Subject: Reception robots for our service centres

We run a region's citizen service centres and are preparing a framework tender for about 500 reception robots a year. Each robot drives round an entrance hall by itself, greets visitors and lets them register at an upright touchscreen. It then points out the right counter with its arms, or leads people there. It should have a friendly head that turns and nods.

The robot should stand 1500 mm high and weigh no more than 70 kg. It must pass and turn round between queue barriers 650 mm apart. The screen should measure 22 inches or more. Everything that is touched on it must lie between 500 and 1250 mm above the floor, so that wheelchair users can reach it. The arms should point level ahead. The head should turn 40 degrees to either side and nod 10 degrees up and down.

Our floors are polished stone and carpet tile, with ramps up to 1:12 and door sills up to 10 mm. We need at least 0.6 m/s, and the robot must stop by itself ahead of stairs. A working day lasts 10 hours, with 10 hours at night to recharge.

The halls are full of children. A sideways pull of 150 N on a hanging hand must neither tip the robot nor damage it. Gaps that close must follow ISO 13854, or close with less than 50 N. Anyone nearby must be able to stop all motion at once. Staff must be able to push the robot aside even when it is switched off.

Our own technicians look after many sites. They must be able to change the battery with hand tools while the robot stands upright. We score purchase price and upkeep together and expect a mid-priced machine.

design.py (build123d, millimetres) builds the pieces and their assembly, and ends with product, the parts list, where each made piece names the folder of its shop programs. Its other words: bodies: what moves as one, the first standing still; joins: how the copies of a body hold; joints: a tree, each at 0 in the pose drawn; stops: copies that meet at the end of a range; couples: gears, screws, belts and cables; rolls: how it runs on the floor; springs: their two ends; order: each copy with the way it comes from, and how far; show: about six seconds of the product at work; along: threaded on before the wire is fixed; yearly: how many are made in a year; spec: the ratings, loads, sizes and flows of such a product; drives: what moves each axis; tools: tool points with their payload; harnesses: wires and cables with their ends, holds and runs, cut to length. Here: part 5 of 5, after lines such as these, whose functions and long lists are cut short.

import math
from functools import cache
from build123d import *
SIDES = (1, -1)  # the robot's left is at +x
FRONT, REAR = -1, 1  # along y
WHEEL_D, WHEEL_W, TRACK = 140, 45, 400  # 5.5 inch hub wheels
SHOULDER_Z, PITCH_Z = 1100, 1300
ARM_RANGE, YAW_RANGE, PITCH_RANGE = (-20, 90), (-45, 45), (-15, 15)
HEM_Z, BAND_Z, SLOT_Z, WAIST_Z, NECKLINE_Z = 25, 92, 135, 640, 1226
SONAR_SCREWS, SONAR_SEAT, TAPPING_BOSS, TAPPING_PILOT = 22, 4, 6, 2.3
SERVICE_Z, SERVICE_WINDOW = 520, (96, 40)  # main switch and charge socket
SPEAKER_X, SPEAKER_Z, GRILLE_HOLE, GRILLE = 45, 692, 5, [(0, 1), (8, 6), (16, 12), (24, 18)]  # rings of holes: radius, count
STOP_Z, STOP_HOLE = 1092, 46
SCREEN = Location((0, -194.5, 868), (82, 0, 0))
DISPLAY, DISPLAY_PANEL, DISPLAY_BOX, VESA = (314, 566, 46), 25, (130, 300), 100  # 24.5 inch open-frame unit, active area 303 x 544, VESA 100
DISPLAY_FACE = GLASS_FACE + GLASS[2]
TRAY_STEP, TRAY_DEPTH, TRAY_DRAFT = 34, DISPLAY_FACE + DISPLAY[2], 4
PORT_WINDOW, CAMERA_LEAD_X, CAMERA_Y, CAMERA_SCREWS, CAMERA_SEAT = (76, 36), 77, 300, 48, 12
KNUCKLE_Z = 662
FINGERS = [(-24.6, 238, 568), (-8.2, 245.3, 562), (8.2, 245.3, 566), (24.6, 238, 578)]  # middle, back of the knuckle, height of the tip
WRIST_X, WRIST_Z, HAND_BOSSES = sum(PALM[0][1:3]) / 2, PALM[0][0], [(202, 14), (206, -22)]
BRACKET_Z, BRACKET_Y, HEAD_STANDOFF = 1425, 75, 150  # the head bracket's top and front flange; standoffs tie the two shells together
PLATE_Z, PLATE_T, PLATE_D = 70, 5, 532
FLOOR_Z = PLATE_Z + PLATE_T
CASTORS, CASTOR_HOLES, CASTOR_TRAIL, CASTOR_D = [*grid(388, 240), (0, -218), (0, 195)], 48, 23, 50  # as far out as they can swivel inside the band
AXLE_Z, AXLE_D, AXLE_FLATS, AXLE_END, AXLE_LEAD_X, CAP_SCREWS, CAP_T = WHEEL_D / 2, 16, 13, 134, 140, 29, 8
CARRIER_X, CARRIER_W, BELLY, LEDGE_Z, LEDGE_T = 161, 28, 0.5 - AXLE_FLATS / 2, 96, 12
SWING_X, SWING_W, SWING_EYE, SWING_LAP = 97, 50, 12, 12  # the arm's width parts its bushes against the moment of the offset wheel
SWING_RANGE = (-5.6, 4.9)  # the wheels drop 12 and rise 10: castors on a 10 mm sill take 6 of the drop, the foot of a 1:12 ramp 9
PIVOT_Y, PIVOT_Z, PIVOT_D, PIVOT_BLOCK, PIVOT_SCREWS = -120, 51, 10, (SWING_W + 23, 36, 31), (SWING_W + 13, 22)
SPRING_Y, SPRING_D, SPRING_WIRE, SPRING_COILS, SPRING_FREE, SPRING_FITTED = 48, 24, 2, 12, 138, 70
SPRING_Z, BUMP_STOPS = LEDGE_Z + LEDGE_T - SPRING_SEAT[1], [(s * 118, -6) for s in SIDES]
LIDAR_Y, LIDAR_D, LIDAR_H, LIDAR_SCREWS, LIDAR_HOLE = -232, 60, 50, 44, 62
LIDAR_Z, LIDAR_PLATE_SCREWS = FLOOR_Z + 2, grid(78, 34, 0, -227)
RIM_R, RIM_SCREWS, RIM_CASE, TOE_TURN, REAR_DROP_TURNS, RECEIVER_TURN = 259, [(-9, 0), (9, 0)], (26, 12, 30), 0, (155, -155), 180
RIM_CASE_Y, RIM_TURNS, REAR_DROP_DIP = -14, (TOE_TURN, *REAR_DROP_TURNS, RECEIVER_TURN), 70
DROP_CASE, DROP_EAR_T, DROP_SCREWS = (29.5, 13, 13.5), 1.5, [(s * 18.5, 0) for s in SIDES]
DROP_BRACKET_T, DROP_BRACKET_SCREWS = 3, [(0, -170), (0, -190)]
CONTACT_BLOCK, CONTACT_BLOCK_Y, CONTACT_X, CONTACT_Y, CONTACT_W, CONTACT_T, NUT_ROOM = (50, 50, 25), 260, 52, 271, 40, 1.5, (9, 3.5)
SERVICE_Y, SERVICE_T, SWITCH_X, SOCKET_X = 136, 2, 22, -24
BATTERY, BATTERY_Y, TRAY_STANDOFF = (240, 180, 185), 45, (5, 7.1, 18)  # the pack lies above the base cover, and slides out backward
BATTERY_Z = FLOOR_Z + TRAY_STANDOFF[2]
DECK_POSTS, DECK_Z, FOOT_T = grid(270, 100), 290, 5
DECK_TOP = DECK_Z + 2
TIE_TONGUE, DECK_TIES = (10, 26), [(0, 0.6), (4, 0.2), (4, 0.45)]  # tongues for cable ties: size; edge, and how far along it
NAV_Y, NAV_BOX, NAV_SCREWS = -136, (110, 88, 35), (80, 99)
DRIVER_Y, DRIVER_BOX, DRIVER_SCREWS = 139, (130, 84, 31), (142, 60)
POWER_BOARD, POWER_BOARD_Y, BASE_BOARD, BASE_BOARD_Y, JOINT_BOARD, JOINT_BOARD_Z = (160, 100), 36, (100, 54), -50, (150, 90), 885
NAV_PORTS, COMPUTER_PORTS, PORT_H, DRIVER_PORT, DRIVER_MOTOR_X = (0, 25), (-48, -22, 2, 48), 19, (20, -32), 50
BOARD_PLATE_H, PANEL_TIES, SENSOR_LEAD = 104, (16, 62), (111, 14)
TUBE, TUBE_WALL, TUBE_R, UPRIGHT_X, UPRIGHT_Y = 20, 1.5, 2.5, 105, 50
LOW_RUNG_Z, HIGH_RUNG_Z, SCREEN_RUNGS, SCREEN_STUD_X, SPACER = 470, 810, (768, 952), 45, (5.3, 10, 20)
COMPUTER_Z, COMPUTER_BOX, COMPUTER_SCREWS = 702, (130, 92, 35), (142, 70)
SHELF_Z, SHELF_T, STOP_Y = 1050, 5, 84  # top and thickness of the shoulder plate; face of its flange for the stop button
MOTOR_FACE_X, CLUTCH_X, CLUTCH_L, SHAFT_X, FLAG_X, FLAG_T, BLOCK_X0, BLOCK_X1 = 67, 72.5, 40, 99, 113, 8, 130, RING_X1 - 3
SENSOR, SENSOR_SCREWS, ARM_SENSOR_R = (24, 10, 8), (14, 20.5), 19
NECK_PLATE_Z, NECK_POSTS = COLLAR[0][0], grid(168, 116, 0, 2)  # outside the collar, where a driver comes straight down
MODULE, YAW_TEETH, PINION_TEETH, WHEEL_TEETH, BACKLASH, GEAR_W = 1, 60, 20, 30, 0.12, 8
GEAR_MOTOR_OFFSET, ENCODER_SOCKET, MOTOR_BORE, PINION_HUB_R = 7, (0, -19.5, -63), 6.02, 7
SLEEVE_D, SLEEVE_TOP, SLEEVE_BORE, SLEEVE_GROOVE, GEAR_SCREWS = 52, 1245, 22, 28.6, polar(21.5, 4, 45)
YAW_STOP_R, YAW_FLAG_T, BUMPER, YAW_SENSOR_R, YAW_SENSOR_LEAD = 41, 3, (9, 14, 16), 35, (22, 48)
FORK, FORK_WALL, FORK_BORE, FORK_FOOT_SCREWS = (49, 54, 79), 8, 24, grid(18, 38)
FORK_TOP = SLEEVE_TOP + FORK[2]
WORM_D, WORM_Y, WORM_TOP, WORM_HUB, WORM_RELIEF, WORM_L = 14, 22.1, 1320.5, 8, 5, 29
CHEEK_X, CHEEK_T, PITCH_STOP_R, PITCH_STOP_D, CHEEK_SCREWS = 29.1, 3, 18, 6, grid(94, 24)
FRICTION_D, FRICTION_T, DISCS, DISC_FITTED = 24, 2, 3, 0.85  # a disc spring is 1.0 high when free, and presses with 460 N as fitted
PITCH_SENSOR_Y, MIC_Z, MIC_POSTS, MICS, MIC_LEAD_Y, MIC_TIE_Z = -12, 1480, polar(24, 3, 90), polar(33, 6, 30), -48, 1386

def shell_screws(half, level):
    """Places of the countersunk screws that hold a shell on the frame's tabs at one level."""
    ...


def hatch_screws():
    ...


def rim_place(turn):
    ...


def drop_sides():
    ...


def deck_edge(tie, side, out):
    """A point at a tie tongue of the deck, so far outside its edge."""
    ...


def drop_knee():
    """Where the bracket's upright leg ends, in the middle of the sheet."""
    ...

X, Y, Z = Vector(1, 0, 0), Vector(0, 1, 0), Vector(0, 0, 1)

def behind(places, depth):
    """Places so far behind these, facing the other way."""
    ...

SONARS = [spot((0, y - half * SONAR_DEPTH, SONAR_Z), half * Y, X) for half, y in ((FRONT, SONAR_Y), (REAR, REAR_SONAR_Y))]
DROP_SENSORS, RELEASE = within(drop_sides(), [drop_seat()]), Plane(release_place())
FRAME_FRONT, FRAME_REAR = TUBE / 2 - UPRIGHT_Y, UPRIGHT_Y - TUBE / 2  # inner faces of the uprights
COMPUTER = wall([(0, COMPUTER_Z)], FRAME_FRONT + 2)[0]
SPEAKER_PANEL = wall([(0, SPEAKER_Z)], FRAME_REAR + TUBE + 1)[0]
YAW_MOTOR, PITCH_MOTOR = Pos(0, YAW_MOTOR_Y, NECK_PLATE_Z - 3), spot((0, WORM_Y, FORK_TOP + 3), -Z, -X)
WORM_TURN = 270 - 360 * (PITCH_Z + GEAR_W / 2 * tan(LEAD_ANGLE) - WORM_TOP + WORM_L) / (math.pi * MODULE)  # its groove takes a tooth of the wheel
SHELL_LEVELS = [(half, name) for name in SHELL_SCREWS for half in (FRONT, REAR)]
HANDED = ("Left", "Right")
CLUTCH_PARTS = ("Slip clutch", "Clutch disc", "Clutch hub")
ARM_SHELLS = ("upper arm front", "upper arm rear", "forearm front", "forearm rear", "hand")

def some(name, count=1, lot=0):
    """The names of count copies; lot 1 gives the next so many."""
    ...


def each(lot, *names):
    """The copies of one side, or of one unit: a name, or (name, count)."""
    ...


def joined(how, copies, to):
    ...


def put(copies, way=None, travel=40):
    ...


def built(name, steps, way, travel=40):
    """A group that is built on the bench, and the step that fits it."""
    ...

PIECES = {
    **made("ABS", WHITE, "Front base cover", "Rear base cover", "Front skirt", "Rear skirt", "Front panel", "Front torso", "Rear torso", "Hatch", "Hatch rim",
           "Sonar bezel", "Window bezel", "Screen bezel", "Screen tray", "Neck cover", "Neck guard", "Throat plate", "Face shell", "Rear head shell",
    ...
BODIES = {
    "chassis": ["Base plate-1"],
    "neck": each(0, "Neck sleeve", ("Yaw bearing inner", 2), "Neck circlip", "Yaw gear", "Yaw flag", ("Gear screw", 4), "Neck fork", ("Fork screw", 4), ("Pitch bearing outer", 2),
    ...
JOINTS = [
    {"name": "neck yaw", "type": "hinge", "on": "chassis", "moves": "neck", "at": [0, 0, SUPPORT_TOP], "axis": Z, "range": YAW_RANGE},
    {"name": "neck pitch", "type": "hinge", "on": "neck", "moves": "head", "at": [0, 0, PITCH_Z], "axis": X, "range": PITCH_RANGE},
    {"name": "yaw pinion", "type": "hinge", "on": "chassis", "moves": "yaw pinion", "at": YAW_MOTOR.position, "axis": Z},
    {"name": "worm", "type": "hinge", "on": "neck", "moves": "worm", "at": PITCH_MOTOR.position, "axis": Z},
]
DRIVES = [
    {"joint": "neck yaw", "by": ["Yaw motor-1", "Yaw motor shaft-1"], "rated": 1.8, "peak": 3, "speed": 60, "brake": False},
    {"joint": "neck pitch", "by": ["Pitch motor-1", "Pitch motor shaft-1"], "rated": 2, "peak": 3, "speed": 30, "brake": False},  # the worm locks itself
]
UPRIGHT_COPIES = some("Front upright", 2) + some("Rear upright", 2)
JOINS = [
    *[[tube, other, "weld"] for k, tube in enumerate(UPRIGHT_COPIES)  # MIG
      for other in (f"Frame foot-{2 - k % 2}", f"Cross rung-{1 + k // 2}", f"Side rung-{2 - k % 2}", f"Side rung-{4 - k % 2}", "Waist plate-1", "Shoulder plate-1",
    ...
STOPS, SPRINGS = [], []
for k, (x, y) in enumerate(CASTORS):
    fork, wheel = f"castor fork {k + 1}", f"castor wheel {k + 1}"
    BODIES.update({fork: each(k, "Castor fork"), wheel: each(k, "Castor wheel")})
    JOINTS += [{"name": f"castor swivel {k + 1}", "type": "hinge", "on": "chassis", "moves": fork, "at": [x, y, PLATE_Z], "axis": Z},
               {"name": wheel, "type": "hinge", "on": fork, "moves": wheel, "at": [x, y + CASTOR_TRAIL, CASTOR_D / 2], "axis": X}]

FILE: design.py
for k, (s, hand_name) in enumerate(zip(SIDES, HANDED)):
    axle, swing, wheel, arm, shoulder = (f"{hand_name.lower()} {part}" for part in ("axle", "axle swing", "wheel", "arm", "shoulder"))
    BODIES.update({
        axle: each(k, "Axle beam", "Swing arm", ("Beam screw", 2), ("Pivot bush", 2), "Wheel carrier", "Hub stator", "Axle cap", ("Axle screw", 2)) + [f"Travel buffer-{k + 3}"],
        wheel: each(k, "Hub rotor", "Hub tyre"),
        arm: each(k, "Shoulder shaft", ("Shoulder bearing inner", 2), "Shoulder circlip", "Arm flag", *CLUTCH_PARTS, ("Shoulder set screw", 3), "Shoulder motor shaft", ("Spine screw", 4),
                  "Arm spine", "Wrist plate", ("Arm insert", 4), ("Arm screw", 4), ("Hand insert", 2), ("Hand screw", 2)) + [f"{hand_name} {shell}-1" for shell in ARM_SHELLS]})
    JOINTS += [{"name": swing, "type": "hinge", "on": "chassis", "moves": axle, "at": [s * SWING_X, PIVOT_Y, PIVOT_Z], "axis": X, "range": SWING_RANGE},  # over sills and into dips
               {"name": wheel, "type": "hinge", "on": axle, "moves": wheel, "at": [s * TRACK / 2, 0, AXLE_Z], "axis": X},
               {"name": shoulder, "type": "hinge", "on": "chassis", "moves": arm, "at": [s * BLOCK_X1, 0, SHOULDER_Z], "axis": -X, "range": ARM_RANGE}]
    DRIVES += [{"joint": wheel, "by": each(k, "Hub stator", "Hub rotor"), "rated": 4, "peak": 10, "speed": 573, "brake": True},
               {"joint": shoulder, "by": each(k, "Shoulder motor", "Shoulder motor shaft"), "rated": 3.5, "peak": 6, "speed": 45, "brake": False}]  # the worm locks itself
    STOPS += [{"joint": swing, "at": at, "between": pair} for at, pair in zip(SWING_RANGE, (each(k, "Wheel carrier", "Travel buffer"), [f"Travel buffer-{k + 3}", "Base plate-1"]))]
    SPRINGS += [{"copy": f"Wheel spring-{k + 1}", "from": [axle, [s * CARRIER_X, SPRING_Y, SPRING_Z]], "to": ["chassis", [s * CARRIER_X, SPRING_Y, SPRING_Z + SPRING_FITTED]]}]
    JOINS += [*joined("press", some("Pivot bush", 2, k), f"Swing arm-{k + 1}"), [*each(k, "Pivot clip", "Pivot pin"), "snap"],
              [*each(k, "Travel buffer", "Spring post"), "press"],
              *joined("press", some("Shoulder bearing outer", 2, k), f"{hand_name} shoulder block-1"), [f"Shoulder grommet-{k + 1}", "Shoulder plate-1", "snap"],
              [*each(k, "Wrist plate", "Arm spine"), "weld"],  # TIG
              [*each(k, "Shoulder circlip", "Shoulder shaft"), "snap"],
              *joined("press", some("Arm insert", 2, 2 * k), f"{hand_name} upper arm front-1"), *joined("press", some("Arm insert", 2, 2 * k + 1), f"{hand_name} forearm front-1"),
              *joined("press", some("Hand insert", 2, k), f"{hand_name} hand-1"), *joined("press", some("Ear insert", 2, k), f"Ear cap-{k + 1}")]


def swing_arm_steps(k):
    out = SIDES[k] * X
    return [*built(f"swing arm {k + 1}", [
                put(each(k, "Swing arm")), put(f"Pivot bush-{2 * k + 1}", out), put(f"Pivot bush-{2 * k + 2}", -out),
                put(each(k, "Pivot block"), Z), put(each(k, "Pivot pin"), out, 100), put(each(k, "Pivot clip"), Z)], -Z),
            put(some("Beam screw", 2, k), -Z)]


def axle_steps(k):
    return [*built(f"axle {k + 1}", [put(each(k, "Axle beam")), *swing_arm_steps(k), put(f"Travel buffer-{k + 3}", Z)], -Z, 90), put(some("Pivot screw", 4, k), Z, 60)]


def wheel_steps(k):
    return [put(each(k, "Axle cap"), Z), put(each(k, "Hub stator", "Hub rotor", "Hub tyre"), Z, 150), put(each(k, "Wheel carrier"), Z, 90), put(some("Axle screw", 2, k), -Z, 90),
            put(each(k, "Travel buffer"), Y, 60), put(each(k, "Wheel spring"), Z, 60), put(each(k, "Spring post"), Z, 120), put(each(k, "Spring post screw"), -Z, 90)]


def contact_steps(k):
    return [*built(f"contact block {k + 1}", [
                put(each(k, "Contact block")),
                *built(f"contact {k + 1}", [put(each(k, "Charging contact")), put(each(k, "Contact screw"), -Z), put(each(k, "Contact nut"), Z)], -Z),
                put(each(k + 2, "Contact nut"), Z), put(each(k + 4, "Contact nut"), Z)], -Z),
            put(some("Contact block screw", 2, k), -Z)]


def shoulder_steps(k):
    out, (*hub_screws, motor_screw) = SIDES[k] * X, some("Shoulder set screw", 3, k)
    return [*built(f"shoulder block {k + 1}", [
                put(f"{HANDED[k]} shoulder block-1"), put(each(2 * k, "Shoulder bearing outer", "Shoulder bearing inner"), -out),
                put(each(2 * k + 1, "Shoulder bearing outer", "Shoulder bearing inner"), out), put(each(k, "Shoulder shaft"), out, 90), put(each(k, "Shoulder circlip"), -out, 50),
                put(each(k, "Home sensor"), -out), put(some("Sensor screw", 2, k), -out), put(each(k, "Arm flag"), -out), put(each(k, *CLUTCH_PARTS), -out), put(hub_screws, Z)], Z, 90),
            put(some("Shoulder block screw", 4, k), -Z), put(each(k, "Shoulder ring"), out, 80), put(some("Ring screw", 4, k), out, 50),
            *built(f"shoulder motor {k + 1}", [put(each(k, "Motor bracket")), put(each(k, "Shoulder motor", "Shoulder motor shaft"), -out),
                                               put(some("Shoulder motor screw", 4, k), out)], [-out * 30, Z * 160]),
            put(some("Motor bracket screw", 2, k), Z, 90), put(motor_screw, Z)]


def cheek_steps(k):
    out = SIDES[k] * X
    return [put(each(k, "Pitch shim"), out), put(each(2 * k, "Friction washer"), out),
            *built(f"cheek {k + 1}", [put(each(k, "Head cheek")), put([f"Cheek nut-{2 - k}", f"Cheek nut-{4 - k}"], -Z)], out),
            put(each(2 * k + 1, "Friction washer"), out), *[put(disc, out) for disc in some("Disc spring", DISCS, k)], put(each(k, "Pitch nut"), out)]


def arm_steps(k):
    out, side = SIDES[k] * X, HANDED[k]
    steps = [*built(f"arm {k + 1}", [put(each(k, "Arm spine")), put(each(k, "Wrist plate"), -Z),
                                     *built(f"hand {k + 1}", [put(f"{side} hand-1"), put(some("Hand insert", 2, k), Z)], -Z), put(some("Hand screw", 2, k), Z)], out),
             put(some("Spine screw", 4, k), out)]
    for lot, limb in enumerate(("upper arm", "forearm"), 2 * k):
        steps += [*built(f"{side.lower()} {limb}", [put(f"{side} {limb} front-1"), put(some("Arm insert", 2, lot), Y)], -Y, 60),
                  put(f"{side} {limb} rear-1", Y, 60), put(some("Arm screw", 2, lot), Y, 80)]
    return steps


def drop_steps(k):
    beam = Plane(DROP_SENSORS[k]).z_dir
    return [*built(f"drop sensor {k + 1}", [put(each(k, "Drop bracket")), put(each(k, "Drop sensor"), beam), put(some("Drop sensor screw", 2, k), beam)], -Y, 130),
            put(some("Drop bracket screw", 2, k), Z)]


def sonar_steps(k, inward):
    return built(f"sonar {k + 1}", [put(each(k, "Sonar bezel")), put(each(k, "Sonar"), inward), put(some("Sonar screw", 2, k), inward)], inward)


def tab_nut_steps(*names):
    return [step for half, name in SHELL_LEVELS if name in names for step in screw_steps("Tab nut", behind(shell_screws(half, name), 0), 2 * SHELL_LEVELS.index((half, name)))]


def screw_steps(name, places, first=0):
    return [put(f"{name}-{first + k + 1}", Plane(place).z_dir, 15) for k, place in enumerate(places)]


def shell_screw_steps(half, *names):
    return [step for name in names for step in screw_steps("Shell screw", shell_screws(half, name), 2 * SHELL_LEVELS.index((half, name)))]


OVER_LIDAR = [Z * 45, -Y * 320]
ORDER = [
    put("Base plate-1"),
    *[put(each(k, "Castor plate", "Castor fork", "Castor wheel"), -Z) for k in range(len(CASTORS))], put(some("Castor screw", 4 * len(CASTORS)), -Z, 30),
    *built("battery tray", [put("Battery tray-1"), put(some("Tray standoff", 6), Z)], Z, 130), put(some("Battery tray screw", 6), -Z, 90),
    *axle_steps(0), *axle_steps(1),
    *wheel_steps(0), *wheel_steps(1),
    *contact_steps(0), *contact_steps(1),
    *built("lidar", [put("Lidar plate-1"), put("Lidar-1", Z), put(some("Lidar screw", 4), -Z)], Z),
    put(["Dock receiver-1", "Toe sensor-1", *some("Rear drop sensor", 2)], -Z, 90), put(some("Rim sensor screw", 8), -Z, 90),
    put(some("Lidar plate screw", 4), Z, 70), put(some("Cover standoff", 10), Z),
    put(some("Deck post", 4), Z, 220), put(some("Post bolt", 4), -Z, 100),
    *built("deck", [put("Deck-1"), put(each(0, ("Board standoff", 8), ("Unit nut", 8)), -Z), *tab_nut_steps("deck")], Z),
    *built("frame", [
        put("Waist plate-1"), *tab_nut_steps("hip", "waist"), put(UPRIGHT_COPIES, Z, 360), put(some("Frame foot", 2), -Z),
        put(some("Cross rung", 1) + some("Cross rung", 2, 1), -Y), put("Cross rung-2", Y), put("Service bracket-1", Z),
        *built("computer plate", [put("Computer plate-1"), put(some("Unit nut", 4, 2), -Y)], [Y * 10, Z * 400]), put(["Side rung-1", "Side rung-3"], X), put(["Side rung-2", "Side rung-4"], -X),
        *built("board plate", [put("Board plate-1"), put(some("Board standoff", 4, 2), -Y)], [-Y * 10, Z * 260]),
        put("Shoulder plate-1", Z), put(some("Rivet nut", 4), Y), put(some("Shoulder grommet", 2), Z)], Z),
    put(some("Post bolt", 4, 1), Z),
    put("Main switch-1", Y), put("Charge socket-1", Y), put("Socket nut-1", -Y),
    put(["Power board-1", "Base board-1", "Navigation computer-1", "Wheel driver-1"], Z, 60), put(some("Board screw", 8) + some("Unit screw", 8), Z, 50),
    *shoulder_steps(0), *shoulder_steps(1),
    put("Stop button-1", Y), put("Stop contacts-1", -Y), put(some("Neck post", 4), Z),
    *built("neck", [
        put("Neck plate-1"), put("Grommet-1", Z), put(some("Yaw stop post", 2), Z), put(some("Stop bumper", 2), Z), put(some("Yaw stop screw", 2), Z), put(some("Yaw stop nut", 2), -Z),
        put("Neck support-1", Z, 60), put(each(0, "Yaw bearing outer", "Yaw bearing inner"), Z, 50), put("Neck spacer-1", Z),
        put(each(1, "Yaw bearing outer", "Yaw bearing inner"), Z), put("Bearing retainer-1", Z), put(some("Support screw", 4), Z), put("Home sensor-3", Z), put(some("Sensor screw", 2, 2), Z),
        put(["Yaw motor-1", "Yaw motor shaft-1"], -Z, 60), put(some("Gear motor screw", 4), Z), put("Pinion hub-1", Z), put("Neck set screw-1", -Y.rotate(Axis.Z, 180 / PINION_TEETH)),
        *built("sleeve", [put("Neck sleeve-1"), put("Yaw gear-1", -Z, 70), put("Yaw flag-1", -Z, 60), put(some("Gear screw", 4), -Z, 70)], Z, 70),
        put("Clip ring-1", -Z, 90), put("Neck circlip-1", -Z, 90),
        put("Yaw pinion-1", Z, 90), put("Friction washer-5", Z, 90), *[put(disc, Z, 90) for disc in some("Disc spring", DISCS, 2)], put("Pinion nut-1", Z, 90),
        *built("collar", [put("Collar-1"), put(some("Collar insert", 2), -Z, 60), put("Neck cover-1", -Z, 120), put(some("Collar standoff", 2), -Z, 60)], Z, 110),
        put(some("Collar screw", 2), -Z),
        *built("fork", [put("Neck fork-1"), *[put(each(k, "Pitch stop pin", "Pitch bearing outer", "Pitch bearing inner"), s * X) for k, s in enumerate(SIDES)]], Z),
        put(some("Fork screw", 4), Z, 100), put("Worm wheel-1", Z, 50), put("Pitch pin-1", X, 90), put("Wheel pin-1", -Y),
        *built("pitch drive", [put("Pitch motor plate-1"), put(["Pitch motor-1", "Pitch motor shaft-1"], Z), put(some("Gear motor screw", 4, 1), -Z),
                               put("Thrust ring-1", -Z), put("Worm-1", -Z),
                               *built("worm bracket", [put("Worm bracket-1"), put("Worm bush-1", Z)], -Z), put(some("Worm bracket screw", 2), Z, 80),
                               put("Neck set screw-2", -Y.rotate(Axis.Z, WORM_TURN)), put("Nod sensor-1", Z), put(some("Sensor screw", 2, 3), Z)], Y, 70),
        put(some("Motor plate screw", 4), Z, 90),
        *cheek_steps(0), *cheek_steps(1)], Z, 140),
    put(some("Neck post screw", 4), Z, 90),
    put(["Interaction computer-1", "Joint board-1"], Y, 130), put(some("Unit screw", 4, 2) + some("Board screw", 4, 2), Y, 130),
    *built("speakers", [put("Speaker plate-1"), put(some("Speaker", 2), Y, 50), put(some("Speaker screw", 8), Y), put(some("Speaker duct", 2), Y)], Y, 60),
    put(some("Speaker plate screw", 4), Y),
    *[step for k, half in enumerate((FRONT, REAR)) for step in (put(each(k, "Neck guard"), half * Y, 70), put(some("Guard screw", 2, k), half * Y))],
    *built("head bracket", [
        put("Head bracket-1"), put(some("Microphone nut", 3), -Z), put("Grommet-2", Z),
        *[step for k, s in enumerate(SIDES) for step in (*built(f"ear {k + 1}", [put(each(k, "Ear cap")), put(some("Ear insert", 2, k), -s * X)], s * X), put(some("Ear screw", 2, k), -s * X))],
        put(some("Microphone standoff", 3), Z), put("Microphone ring-1", Z), put(some("Microphone screw", 3), Z), put(some("Microphone boot", len(MICS)), Z),
        put(some("Throat standoff", 4), -Z), put(some("Throat screw", 4), Z), put("Throat plate-1", -Z), put(some("Throat screw", 4, 1), -Z)], Z, 140),
    put(some("Head bracket screw", 4), Z, 80),
    *screw_steps("Tab pad", [place for half, name in SHELL_LEVELS for place in shell_screws(half, name)]),
    *built("front base cover", [put("Front base cover-1"), *built("toe window", [put("Window bezel-1"), put("Toe window-1", Y)], Y)], OVER_LIDAR),
    put(some("Nose screw", 2), Z), put("Slot liner-1", OVER_LIDAR),
    put("Rear base cover-1", [Z, Y * 320]), put(some("Cover screw", 2), [Z * 70, -Y * 220]), put(some("Cover screw", 8)[2:], Z, 70),
    *drop_steps(0), *drop_steps(1),
    *built("front skirt", [put("Front skirt-1"), put("Panel border-1", Y, 280), put("Front panel-1", -Y, 220), *sonar_steps(0, Y)], -Y, 320),
    *shell_screw_steps(FRONT, "deck", "hip"), put("Front torso-1", -Y, 220), *shell_screw_steps(FRONT, "waist", "chest"),
    *built("screen", [put("Screen bezel-1"), *[put(copies, -Plane(SCREEN).z_dir, travel) for copies, travel in (
        (some("Bezel insert", 8), 40), ("Screen gasket-1", 40), ("Camera-1", 40), (some("Camera screw", 2), 40), (["Display-1", "Touch glass-1"], 40),
        ("Screen tray-1", 60), (some("Tray screw", 8), 40))],
        *built("screen bracket", [put("Screen bracket-1"), put(some("Screen stud", 4), -Y)], -Plane(SCREEN).z_dir), put(some("Display screw", 4), -Plane(SCREEN).z_dir)], -Y, 220),
    put(some("Crush sleeve", 4), Y, 130), put(some("Screen nut", 4), Y, 130),
    # The pack goes in last, and is changed with only the rear skirt and its strap off
    put("Battery-1", Y, 360), *built("strap", [put("Battery strap-1"), put("Battery pad-1", -Z)], [Z * 2, Y * 240]), put(some("Strap screw", 2), Z),
    *built("rear skirt", [put("Rear skirt-1"), *sonar_steps(1, -Y)], Y, 320), *shell_screw_steps(REAR, "deck", "hip"),
    *built("rear torso", [put("Rear torso-1"), put("Hatch rim-1", -Y, 140), *screw_steps("Hatch insert", hatch_screws()),
                          put("Release button-1", RELEASE.z_dir), put("Button nut-1", -RELEASE.z_dir)], Y, 220),
    *shell_screw_steps(REAR, "waist", "chest"),
    *arm_steps(0), *arm_steps(1),
    *built("face", [put("Face shell-1"), put(some("Face insert", 4), Y, 100), put(some("Eye", 2), -Y)], -Y, 140), put(some("Head standoff", 4), Y, 170),
    put("Rear head shell-1", Y, 140), put(some("Rear head screw", 4), Y, 70),
    put("Hatch-1", Y), *screw_steps("Hatch screw", hatch_screws()),
]


# ---- Wiring
# Rails. BAT: the pack, 25.6 V, 15 A fuse; dock contacts and charge socket feed it through diodes and F1 (7.5 A). +24V: BAT behind the main switch.
#   DRIVE: +24V behind relays K1 and K2 in series; it feeds WHEELS (F2, 10 A) and JOINTS (F3, 5 A). Each contact block of the stop button breaks one coil.
#   The base board closes K1 and precharges DRIVE from behind it, then closes K2; block 2 also breaks the precharge, so either block alone cuts DRIVE.
#   After a stop it waits for a reset on the screen, and it reads both blocks and both contacts.
#   It also reads dock contacts and charge socket; a charger in the socket holds K1 and the precharge off by itself.
#   LOGIC (F4, 4 A) feeds two 3 A converters: +12V_DISPLAY (1.9 A) and +12V (2.5 A: both computers, base board, joint board). The last two make their own +5V.
# Hub motors, with their Hall sensors and encoders: wheel driver, by the Wheel harnesses. Springs close the brakes at rest, and whenever WHEELS is cut.
#   Diodes on the power board (J11, J12) feed each brake (0.3 A) from the driver's output or from RELEASE.
#   STANDBY (F5, 1 A) is BAT ahead of the main switch; the release button (J13, by Right riser) joins it to RELEASE, also when the robot is off or stopped.
# Shoulder, yaw and pitch motors, with encoders and home sensors: joint board (bridges limited to 2 A and 1 A), by the Shoulder, Neck and Head harnesses.
# Lidar: navigation computer, and toe and front drop sensors: base board, by Floor sensors. Sonars, and dock receiver and rear drop sensors (by Charge): base board.
# Stop button: power board J4, by Right riser.
# Display, touch, camera, microphones and speakers: interaction computer. Nothing has a fan.

def jack(board, ref):
    return {"board": f"{board} board-1", "ref": ref, "keyed": "numbered sleeve, and a lead cut to reach its own socket"}


def plug(copy, by, at, out, row=X, **more):
    return {"on": copy, "by": by, "at": at, "out": out, "row": row, **more}


def tie(copy, at, along=Z, **more):
    return {"tie": copy, "at": at, "along": along, **more}


def tape(copy, at, along, **more):
    return {"by": "tape", "on": copy, "at": at, "along": along, **more}


def deck_tie(tongue, side, r):
    """r is the bundle's radius."""
    return tie("Deck-1", deck_edge(tongue, side, 5 + r) + Z * (DECK_Z + 14))


def riser_ties(side, half, r, **heights):
    """In the inner corner of an upright, clear of the rungs."""
    return {name: tie(f"{'Front' if half == FRONT else 'Rear'} upright-{1 + (side > 0)}", [side * (UPRIGHT_X - TUBE / 2 - 0.7 * r), half * (FRAME_REAR - 0.7 * r), z])
            for name, z in heights.items()}


def rung_tie(x, r):
    return tie("Cross rung-2", [x, FRAME_REAR - r, LOW_RUNG_Z], math.copysign(1, x) * X)


def panel_tie(x, y=FRAME_REAR + 1.8):
    return tie("Board plate-1", [x, y, JOINT_BOARD_Z + BOARD_PLATE_H / 2 + 16])


def on_screen(x, y, z):
    return Plane(SCREEN).from_local_coords((x, y, z))


def straight(a, b, size, *cores):
    """Wires from pin to like pin; cores: (net, colour, amps), or None for a pin that stays empty."""
    return [[core[0], f"{a}.{k}", f"{b}.{k}", f"{size} {core[1]}", core[2]] for k, core in enumerate(cores, 1) if core]


def supply(net, amps):
    return (net, "red", amps), ("GND", "black", amps)


def axis_wires(axis, amps):
    return [*straight("driver", "motor", "AWG26 flex", (f"{axis}_M2", "white", amps), ("GND", "black", 0.02), (f"{axis}_A", "yellow", 0.01), (f"{axis}_B", "green", 0.01),
                      ("+5V", "blue", 0.02), (f"{axis}_M1", "red", amps)),
            *straight("input", "sensor", "AWG26 flex", ("+5V", "brown", 0.02), (f"{axis}_HOME", "black", 0.01), ("GND", "blue", 0.02))]


def ready_made(kind, d, a, b, amps=0.05):
    return {"kind": kind, "d": d, "from": a, "to": b, "amps": amps}


BASE_SIGNALS = ("PACK_SENSE", "STOP_SENSE", "RELAY_SENSE", "CHARGE_SENSE", "ARM", "RUN")
BUS = ("A", "yellow", 0.03), ("B", "green", 0.03), ("GND", "black", 0.03)
SCREEN_BACK, SCREEN_UP = -Plane(SCREEN).z_dir, Plane(SCREEN).y_dir
DRIVER_TOP = DECK_TOP + DRIVER_BOX[2] + 4
FLOOR_WIRED, DECK_WIRED, FRAME_WIRED, HEAD_WIRED = "Lidar plate screw-1", "Unit screw-1", "Speaker plate screw-1", "Head bracket screw-1"


def nav_port(by, side, k):
    return plug("Navigation computer-1", by, [side * (NAV_BOX[0] / 2 + 1), NAV_Y + NAV_PORTS[k], DECK_TOP + PORT_H], side * X, Y)


def computer_port(by, way, k):
    return plug("Interaction computer-1", by, Plane(COMPUTER).from_local_coords((COMPUTER_PORTS[k], way * (COMPUTER_BOX[1] / 2 + 1), PORT_H)), way * Z)


def driver_port(by, side):
    return plug("Wheel driver-1", by, [side * DRIVER_PORT[0], DRIVER_Y + DRIVER_PORT[1], DRIVER_TOP], Z)


def display_port(by, x):
    return plug("Display-1", by, on_screen(x, 0, -TRAY_DEPTH), SCREEN_BACK)


def rim_lead(copy, turn):
    place = Plane(rim_place(turn))
    return plug(copy, "lead", place.from_local_coords((0, RIM_CASE_Y, 0)), Z, place.x_dir, pitch=1.1)


def drop_plug(k):
    place = Plane(DROP_SENSORS[k])
    return plug(f"Drop sensor-{k + 1}", "JST PH 3", place.from_local_coords((0, DROP_CASE[1] / 2 + 5, 4)), place.y_dir, place.x_dir, after=f"Drop bracket screw-{2 * k + 1}")


def drop_tie(k):
    at = drop_sides()[k] * Pos(0, drop_knee().Y - DROP_BRACKET_T / 2 - 1.3, DECK_Z - 30)
    return tie(f"Drop bracket-{k + 1}", at.position, after=f"Drop bracket screw-{2 * k + 1}")


def sensor_wires(end, signal, first=1):
    return [[net, f"{end}.{k + 1}", f"base.{first + k}", f"AWG26 {colour}", 0.03] for k, (net, colour) in enumerate((("+5V", "red"), (signal, "white"), ("GND", "black")))]


def sonar_harness(k, name, ref, *way):
    place = Plane(SONARS[k])
    return {"name": f"{name} sonar", "after": DECK_WIRED,
            "ends": {"base": jack("Base", ref), "sonar": plug(f"Sonar-{k + 1}", "JST PH 4", place.from_local_coords((0, 0, SONAR_SEAT - 8)), -place.z_dir)},
            "runs": [{"via": ["base", *way, "sonar"], "cover": "sleeve"}],
            "wires": straight("base", "sonar", "AWG26", ("+5V", "red", 0.02), (f"TRIG{k + 1}", "yellow", 0.01), (f"ECHO{k + 1}", "white", 0.01), ("GND", "black", 0.02))}


def wheel_harness(k):
    s, side = SIDES[k], HANDED[k].upper()
    signals = [("+5V", "red"), ("GND", "black"), ("HALL_U", "yellow"), ("HALL_V", "green"), ("HALL_W", "blue"), ("ENC_A", "white"), ("ENC_B", "grey")]
    cores = [*[(net, colour + " 1 mm2", 4) for net, colour in zip("UVW", ("yellow", "green", "blue"))], *[(*core, 0.02) for core in signals]]
    return {"name": f"{HANDED[k]} wheel", "after": DECK_WIRED,
            "ends": {"hub": plug(f"Hub stator-{k + 1}", "lead", [s * AXLE_LEAD_X, 0, AXLE_Z + AXLE_FLATS / 2], Z, Y, pitch=1.2), "brake": jack("Power", f"J{11 + k}"),
                     "driver": plug("Wheel driver-1", "Mini-Fit 2x6", [s * DRIVER_MOTOR_X, DRIVER_Y, DRIVER_TOP], Z, Y, keyed="each lead reaches only its own side")},
            "holds": {"post": tie(f"Deck post-{4 - k}", [s * 148.5, DECK_POSTS[3][1] - 5, 220]), "deck": deck_tie(1, s, 3.9)},
            "runs": [["hub", 185, [s * 140, -4, 145], "post", 112, "deck", 200, [s * 100, 118, 392], "driver"], ["deck", (235, 195)[k], [s * 95, 95, 372], "brake"]],
            "wires": [[f"{side}_FREE", "driver.11", "brake.1", "AWG24 orange", 0.3], [f"{side}_BRAKE", "hub.11", "brake.2", "AWG24 flex brown", 0.3],
                      ["GND", "hub.12", "brake.3", "AWG24 flex black", 0.3]],
            "cables": [{"kind": "10x0.14 flex motor cable", "d": 6.4, "from": "hub", "to": "driver",
                        "cores": [[f"{side}_WHEEL_{net}", str(n), str(n), colour, amps] for n, (net, colour, amps) in enumerate(cores, 1)]}]}


def shoulder_harness(k):
    s = SIDES[k]
    over = [s * PANEL_TIES[1], FRAME_REAR, 973]
    return {"name": f"{HANDED[k]} shoulder", "after": FRAME_WIRED,
            "ends": {"driver": jack("Joint", f"J{3 + 3 * k}"), "input": jack("Joint", f"J{7 + 3 * k}"),
                     "motor": plug(f"Shoulder motor-{k + 1}", "JST PH 6", [s * (MOTOR_FACE_X - 16.5), 0, SHOULDER_Z - 110], -Z, Y),
                     "sensor": plug(f"Home sensor-{k + 1}", "lead", [s * (BLOCK_X0 - SENSOR[2] / 2), SENSOR[1] / 2, SHELF_Z + 12], Y, pitch=1.1)},
            "holds": {"plate": panel_tie(s * PANEL_TIES[1])},
            "runs": [["motor", 75, over, "plate", 45, "driver"], ["sensor", 170, [s * SENSOR_LEAD[0], SENSOR_LEAD[1], SHELF_Z], [s * 100, 20, 1005], over, "plate", 52, "input"]],
            "wires": axis_wires(HANDED[k].upper(), 0.8)}


HARNESSES = [
    {"name": "Battery", "after": DECK_WIRED,
     "ends": {"pack": plug("Battery-1", "XT60", [60, BATTERY_Y + BATTERY[1] / 2 + 4, BATTERY_Z + 140], Y, after="Strap screw-1"), "in": jack("Power", "J1")},
     "holds": {"deck": deck_tie(2, 1, 3.5)},
     "runs": [["pack", 155, [100, 180, 240], "deck", 155, [100, 100, 365], "in"]], "wires": straight("pack", "in", "AWG14 silicone", *supply("BAT", 13)[::-1])},
    {"name": "Main switch", "after": DECK_WIRED,
     "ends": {"loop": jack("Power", "J2"), "switch": plug("Main switch-1", "spade 6.3", [SWITCH_X, SERVICE_Y - 28, SERVICE_Z], -Y, pitch=14)},
     "holds": {"rung": rung_tie(62, 3.5)},
     "runs": [["switch", 120, [24, 45, 510], "rung", 160, [80, 40, 440], "loop"]], "wires": straight("switch", "loop", "AWG14 silicone", ("+24V", "orange", 13), ("BAT", "red", 13))},
    {"name": "Charge", "after": DECK_WIRED,
     "ends": {"in": jack("Power", "J3"), "socket": plug("Charge socket-1", "solder", [SOCKET_X, SERVICE_Y - 14, SERVICE_Z], -Y, pitch=6),
              "dock": rim_lead("Dock receiver-1", RECEIVER_TURN), "base": jack("Base", "J3"),
              **{name: rim_lead(f"Rear drop sensor-{k + 1}", REAR_DROP_TURNS[k]) for k, name in enumerate(("left", "right"))},
              **{name: plug(f"Contact screw-{k + 1}", "ring M4", [s * CONTACT_X, CONTACT_Y, PLATE_Z + 3.2], -s * X, Z, after=FLOOR_WIRED)
                 for k, (s, name) in enumerate(zip(SIDES, ("plus", "minus")))}},
     "holds": {"tail": tape("Base plate-1", [0, 240, FLOOR_Z + 3], -Y, after=FLOOR_WIRED), "floor": tape("Base plate-1", [-105, 165, FLOOR_Z + 3], -X - Y, after=FLOOR_WIRED),
               "tray": tape("Battery tray-1", [-BATTERY[0] / 2 - 7.2, 122, BATTERY_Z + 17], Z, after=FLOOR_WIRED), "deck": deck_tie(2, -1, 3), "rung": rung_tie(-62, 2.2)},
     "runs": [["plus", 65, [10, 266, 81], "tail", 160, [-20, 205, 80], [-50, 215, 80], "floor", 70, "tray"], ["minus", 65, [-10, 266, 81], "tail"], ["dock", 45, [0, 266, 82], "tail"],
              ["left", 145, [108, 243, 82], [55, 254, 81], [10, 258, 81], "tail"], ["right", 145, [-108, 243, 82], [-55, 254, 81], [-10, 258, 81], "tail"],
              {"via": ["tray", 200, "deck"], "cover": "sleeve"}, ["deck", 150, [-95, 105, 360], "in"],
              {"via": ["deck", 310, [-126, 90, 340], [-100, -5, 350], [-40, -60, 360], "base"], "cover": "sleeve"}, ["socket", 145, [-26, 45, 510], "rung", 175, [-78, 42, 440], "in"]],
     "wires": [["DOCK+", "plus.1", "in.1", "AWG18 red", 5], ["GND", "minus.1", "in.2", "AWG18 black", 5],
               ["GND", "socket.2", "in.3", "AWG18 black", 5], ["CHARGE+", "socket.1", "in.4", "AWG18 orange", 5],
               *sensor_wires("dock", "IR"), *sensor_wires("left", "LEFT_REAR_DROP", 4), *sensor_wires("right", "RIGHT_REAR_DROP", 7)]},
    wheel_harness(0), wheel_harness(1),
    {"name": "Wheel supply", "after": DECK_WIRED, "ends": {"out": jack("Power", "J5"), "driver": driver_port("XT30", 1)},
     "runs": [["out", 52, "driver"]], "wires": straight("out", "driver", "AWG16 silicone", *supply("WHEELS", 8)[::-1])},
    {"name": "Wheel bus", "after": DECK_WIRED, "ends": {"base": jack("Base", "J5"), "driver": driver_port("JST XH 3", -1)},
     "runs": [{"via": ["base", 205, [0, 35, 355], "driver"], "cover": "twisted"}], "wires": straight("base", "driver", "AWG24", *BUS)},
    {"name": "Base supply", "after": DECK_WIRED, "ends": {"out": jack("Power", "J10"), "base": jack("Base", "J1")},
     "runs": [["out", 40, "base"]],
     "wires": straight("out", "base", "AWG26", *supply("+12V", 0.2), *[(net, colour, 0.01) for net, colour in zip(BASE_SIGNALS, ("white", "grey", "violet", "blue", "yellow", "green"))])},
    {"name": "Navigation supply", "after": DECK_WIRED, "ends": {"out": jack("Power", "J9"), "computer": nav_port("barrel", -1, 0)},
     "runs": [["out", 180, [-85, -85, 345], "computer"]], "wires": straight("out", "computer", "AWG22", *supply("+12V", 1))},
    {"name": "Navigation serial", "after": DECK_WIRED, "ends": {"base": jack("Base", "J4"), "computer": nav_port("JST XH 3", -1, 1)},
     "runs": [{"via": ["base", 75, "computer"], "cover": "twisted"}],
     "wires": straight("base", "computer", "AWG24", ("TXD", "white", 0.01), ("RXD", "grey", 0.01), ("GND", "black", 0.01))},
    {"name": "Floor sensors", "after": DECK_WIRED,
     "ends": {"lidar": plug("Lidar-1", "lead", [0, LIDAR_Y + LIDAR_D / 2, LIDAR_Z + 5], Y), "computer": nav_port("USB-A", 1, 0), "base": jack("Base", "J8"),
              "toe": rim_lead("Toe sensor-1", TOE_TURN), "left": drop_plug(0), "right": drop_plug(1)},
     "holds": {"floor": tape("Base plate-1", [50, -125, FLOOR_Z + 3.4], Y, after=FLOOR_WIRED), "post": tie("Deck post-2", [DECK_POSTS[1][0], -63.5, 185]), "deck": deck_tie(0, 1, 3),
               "left leg": drop_tie(0), "right leg": drop_tie(1)},
     "runs": [["lidar", 102, "floor", 190, [75, -78, 82], [100, -60, 112], "post"], {"via": ["post", 145, "deck"], "cover": "sleeve"},
              ["deck", 145, [112, -150, 345], [122, -152, 318], "computer"],
              ["toe", 205, [20, -269, 81], [54, -256, 81], [58, -200, 81], "floor"], {"via": ["deck", 180, [126, -124, 335], [85, -85, 355], "base"], "cover": "sleeve"},
              ["left", 95, "left leg", 240, [84, -178, 335], [55, -110, 350], "base"],
              ["right", 95, "right leg", 285, [-84, -178, 335], [-10, -105, 350], "base"]],
     "wires": sensor_wires("toe", "TOE") + sensor_wires("left", "LEFT_DROP", 4) + sensor_wires("right", "RIGHT_DROP", 7),
     "cables": [ready_made("USB cable", 3.2, "lidar", "computer", 0.4)]},
    sonar_harness(0, "Front", "J2", 230, [25, -110, 420]), sonar_harness(1, "Rear", "J9", 290, [15, 20, 400], [20, 100, 420]),
    {"name": "Left riser", "after": FRAME_WIRED, "ends": {"out": jack("Power", "J6"), "joints": jack("Joint", "J1")},
     "holds": riser_ties(-1, REAR, 3, low=410, knee=510, mid=610, high=750),
     "runs": [["out", 100, "low", 110, "knee", 105, "mid", 150, [-90, 29, WAIST_Z], "high", 135, [-78, 68, 825], "joints"]],
     "wires": straight("out", "joints", "AWG20", *supply("JOINTS", 2.6), ("+12V", "yellow", 0.15))},
    {"name": "Right riser", "after": FRAME_WIRED,
     "ends": {"base": jack("Base", "J6"), "joints": jack("Joint", "J2"), "coil": jack("Power", "J4"), "release": jack("Power", "J13"),
              "button": plug("Release button-1", "spade 2.8", RELEASE.from_local_coords((0, 0, -33)), -RELEASE.z_dir, RELEASE.x_dir, pitch=8),
              **{name: plug("Stop contacts-1", "ferrule", [s * 19, STOP_Y - 32, STOP_Z], s * X, Z, pitch=10, after="Stop contacts-1") for s, name in zip(SIDES, ("stop", "feed"))}},
     "holds": {**riser_ties(1, REAR, 3, low=400, knee=510, mid=610, high=750), "top": tie("Rear upright-2", [UPRIGHT_X - 5, UPRIGHT_Y + TUBE / 2 + 2.2, 1000]),
               "shelf": tape("Shoulder plate-1", [62, 48, SHELF_Z + 2.2], -X)},
     "runs": [{"via": ["base", 145, "low", 115, "knee", 105, "mid", 150, [90, 29, WAIST_Z], "high", 135, [76, 66, 825], "joints"], "cover": "twisted"}, ["coil", 100, "low"],
              {"via": ["high", 265, [89, 52, 830], "top"], "cover": "sleeve"}, ["top", 125, [102, 74, SHELF_Z], [98, 50, SHELF_Z + 10], "shelf", 65, "stop"],
              ["shelf", 155, [-35, 48, SHELF_Z + 8], "feed"], ["release", 155, "low"], ["shelf", 110, [35, 38, 1085], "button"]],
     "wires": straight("base", "joints", "AWG24", *BUS) + [wire for k in (1, 2) for wire in (["LOGIC", f"coil.{2 * k - 1}", f"feed.{k}", "AWG22 red", 0.03],
                                                                                       [f"STOP{k}", f"coil.{2 * k}", f"stop.{k}", "AWG22 orange", 0.03])]
     + straight("release", "button", "AWG22", ("STANDBY", "brown", 0.6), ("RELEASE", "violet", 0.6))},

    {"name": "Network", "after": FRAME_WIRED, "ends": {"navigation": nav_port("RJ45", 1, 1), "computer": computer_port("RJ45", -1, 0)},
     "holds": riser_ties(1, FRONT, 3, low=415, mid=530),
     "runs": [["navigation", 155, [100, -95, 335], [82, -55, 375], "low", 120, "mid", 125, "computer"]], "cables": [ready_made("Cat6 slim patch cable", 3.6, "navigation", "computer")]},
    {"name": "Speakers", "after": FRAME_WIRED,
     "ends": {"computer": computer_port("JST PH 4", -1, 2),
              **{name: plug(f"Speaker-{k + 1}", "solder", Plane(SPEAKER_PANEL).from_local_coords((SIDES[k] * SPEAKER_X, -25, -10)), -Y, pitch=12)
                 for k, name in enumerate(("right", "left"))}},
     "runs": [["computer", 100, "left"], ["computer", 100, "right"]],
     "wires": [[net, f"computer.{k + 1}", end, f"AWG24 {colour}", 1.1] for k, (net, end, colour) in enumerate(
         (("L+", "left.1", "white"), ("L-", "left.2", "black"), ("R+", "right.1", "red"), ("R-", "right.2", "black")))]},
    shoulder_harness(0), shoulder_harness(1),
    {"name": "Neck", "after": FRAME_WIRED,
     "ends": {"driver": jack("Joint", "J4"), "input": jack("Joint", "J8"), "motor": plug("Yaw motor-1", "JST PH 6", (YAW_MOTOR * Pos(ENCODER_SOCKET)).position, -Z),
              "sensor": plug("Home sensor-3", "lead", [SENSOR[1] / 2, YAW_SENSOR_R + 17, NECK_PLATE_Z + 5], X, Y, pitch=1.1)},
     "holds": {"shelf": tape("Shoulder plate-1", [28, 33, SHELF_Z + 1.4], -Y), "plate": panel_tie(PANEL_TIES[0])},
     "runs": [{"via": ["motor", 185, [10, -42, 1062], [20, -14, 1045], [16, 40, 975], "plate"], "cover": "sleeve"}, ["plate", 45, "driver"],
              ["sensor", 130, [*YAW_SENSOR_LEAD, NECK_PLATE_Z - 4], [28, 40, 1095], "shelf", 120, [26, 18, SHELF_Z - 4], [18, 41, 975], "plate", 45, "input"]],
     "wires": axis_wires("YAW", 0.4)},
    {"name": "Head", "after": FRAME_WIRED,  # it crosses the yaw along its axis, through the sleeve
     "ends": {"driver": jack("Joint", "J5"), "input": jack("Joint", "J9"), "motor": plug("Pitch motor-1", "JST PH 6", (PITCH_MOTOR * Pos(ENCODER_SOCKET)).position, Z),
              "sensor": plug("Nod sensor-1", "lead", [CHEEK_X - 1 - SENSOR[0], PITCH_SENSOR_Y, FORK_TOP + 8], -X, Y, pitch=1.1),
              "microphones": plug("Microphone ring-1", "JST PH 4", [0, -33, MIC_Z - 6], -Z, after=HEAD_WIRED), "computer": {**computer_port("USB-A", 1, 3), "after": "Screen nut-1"}},
     "holds": {"bracket": tie("Head bracket-1", [0, 4.5 - BRACKET_Y, MIC_TIE_Z], after=HEAD_WIRED), "can": tie("Pitch motor-1", [0, WORM_Y - GEAR_MOTOR_OFFSET - 19, 1365]),
               "fork": tie("Neck fork-1", [FORK_WALL - FORK[0] / 2 + 2.6, -4, SLEEVE_TOP + 26], (-0.15, -0.2, 1)), "plate": panel_tie(-TIE_TONGUE[0] / 2 - 2 - PANEL_TIES[0], FRAME_REAR - 4.6)},
     "runs": [["motor", 60, [0, -10, 1402], "can"], {"via": ["can", 125, [-8, -33, 1330], [-10, -24, 1295], "fork"], "cover": "sleeve"},
              {"via": ["fork", 340, [0, 0, 1225], [0, 0, 1120], [-6, 8, 1040], "plate"], "cover": "braid"}, ["plate", 45, [-25, 46, 941], "driver"], ["plate", 55, [-24, 46, 943], "input"],
              ["sensor", 88, [-11, -22, 1335], [-12, -33, 1322], [-13, -20, 1292], "fork"],
              ["microphones", 100, [0, MIC_LEAD_Y, BRACKET_Z], "bracket", 150, [-6, -40, 1328], [-10, -23, 1295], "fork"],
              ["plate", 200, "computer"]],
     "wires": axis_wires("PITCH", 0.4),
     "cables": [{"kind": "4x0.08 screened robot cable", "d": 3, "from": "microphones", "to": "computer",
                 "cores": [[net, str(n), str(n), colour, 0.1] for n, (net, colour) in enumerate((("VBUS", "red"), ("D-", "white"), ("D+", "green"), ("USB_GND", "black")), 1)]}]},
    {"name": "Front riser", "after": "Screen nut-1",
     "ends": {"out": jack("Power", "J8"), "computer": computer_port("barrel", -1, 3), "rail": jack("Power", "J7"), "display": display_port("barrel", -26)},
     "holds": riser_ties(-1, FRONT, 3, low=405, mid=545, high=790),
     "runs": [["out", 120, "low", 145, "mid", 110, "computer"], ["rail", 155, "low"], ["mid", 260, [-90, -29, WAIST_Z], "high", 155, [-60, -60, 848], "display"]],
     "wires": [["+12V", "out.3", "computer.1", "AWG22 red", 1.3], ["GND", "out.1", "computer.2", "AWG22 black", 1.3],
               *straight("rail", "display", "AWG20", *supply("+12V_DISPLAY", 1.9))]},
    {"name": "Video", "after": "Screen nut-1", "ends": {"computer": computer_port("HDMI", 1, 2), "display": display_port("HDMI", -2)},
     "runs": [["computer", 140, "display"]], "cables": [ready_made("HDMI cable", 4.5, "computer", "display")]},
    {"name": "Touch", "after": "Screen nut-1", "ends": {"computer": computer_port("USB-A", 1, 1), "display": display_port("USB-B", 24)},
     "runs": [["computer", 150, "display"]], "cables": [ready_made("USB cable", 3.5, "computer", "display", 0.1)]},
    {"name": "Camera", "after": "Display-1",
     "ends": {"camera": plug("Camera-1", "lead", on_screen(11, CAMERA_Y - 3, -CAMERA_SEAT - 7), SCREEN_BACK), "computer": {**computer_port("USB-A", 1, 0), "after": "Screen nut-1"}},
     "holds": {"back": tape("Display-1", on_screen(CAMERA_LEAD_X, 90, -DISPLAY_FACE - DISPLAY_PANEL - 1.8), SCREEN_UP)},
     "runs": [["camera", 238, on_screen(20, 255, -34), "back", 270, on_screen(CAMERA_LEAD_X, 0, -TRAY_DEPTH - 2), "computer"]],
     "cables": [ready_made("USB cable", 3, "camera", "computer", 0.2)]},
]

product = {
    "name": "Reception robot with touchscreen",
    "yearly": 500,
    "pieces": PIECES,
    "bodies": BODIES,
    "joins": JOINS,
    "joints": JOINTS,
    "drives": DRIVES,
    "couples": [{"follows": "yaw pinion", "drive": "neck yaw", "ratio": -YAW_TEETH / PINION_TEETH, "between": ["Yaw pinion-1", "Yaw gear-1"]},
                {"follows": "worm", "drive": "neck pitch", "ratio": -WHEEL_TEETH, "between": ["Worm-1", "Worm wheel-1"]}],
    "stops": STOPS,
    "springs": SPRINGS,
    "rolls": {"along": [0, -1, 0], "wheels": [["left wheel", "Hub tyre-1"], ["right wheel", "Hub tyre-2"], *[[f"castor wheel {k}", f"Castor wheel-{k}"] for k in range(1, len(CASTORS) + 1)]]},
    "tools": [{"on": f"{name} hand-1", "at": [s * 221, FINGERS[1][0], FINGERS[1][2]], "payload_kg": 0} for s, name in zip(SIDES, HANDED)],  # the hands only point
    "order": ORDER,
    "harnesses": HARNESSES,
    "show": [
        {"move": {"roll": 500}, "seconds": 1.4},
        {"move": {"neck pitch": 15, "left shoulder": 20, "right shoulder": 30}, "seconds": 0.8},
        {"move": {"neck pitch": -8, "neck yaw": -40, "left shoulder": -15, "right shoulder": 85}, "seconds": 1.4},
        {"move": {"neck pitch": 0, "neck yaw": 40, "left shoulder": 65, "right shoulder": 10}, "seconds": 1.9},
        {"move": {"roll": 300, "neck yaw": 0, "left shoulder": 0, "right shoulder": 0}, "seconds": 1.6}],
    "spec": {"size": [560, 580, 1500], "grams": 60000, "volts": 25.6, "watts": 85, "run_hours": 10,
             "loads": [{"on": "Left hand-1", "newtons": 150, "way": [1, 0, 0], "at": [WRIST_X, 0, KNUCKLE_Z]}]},  # a visitor pulls at a hand
}
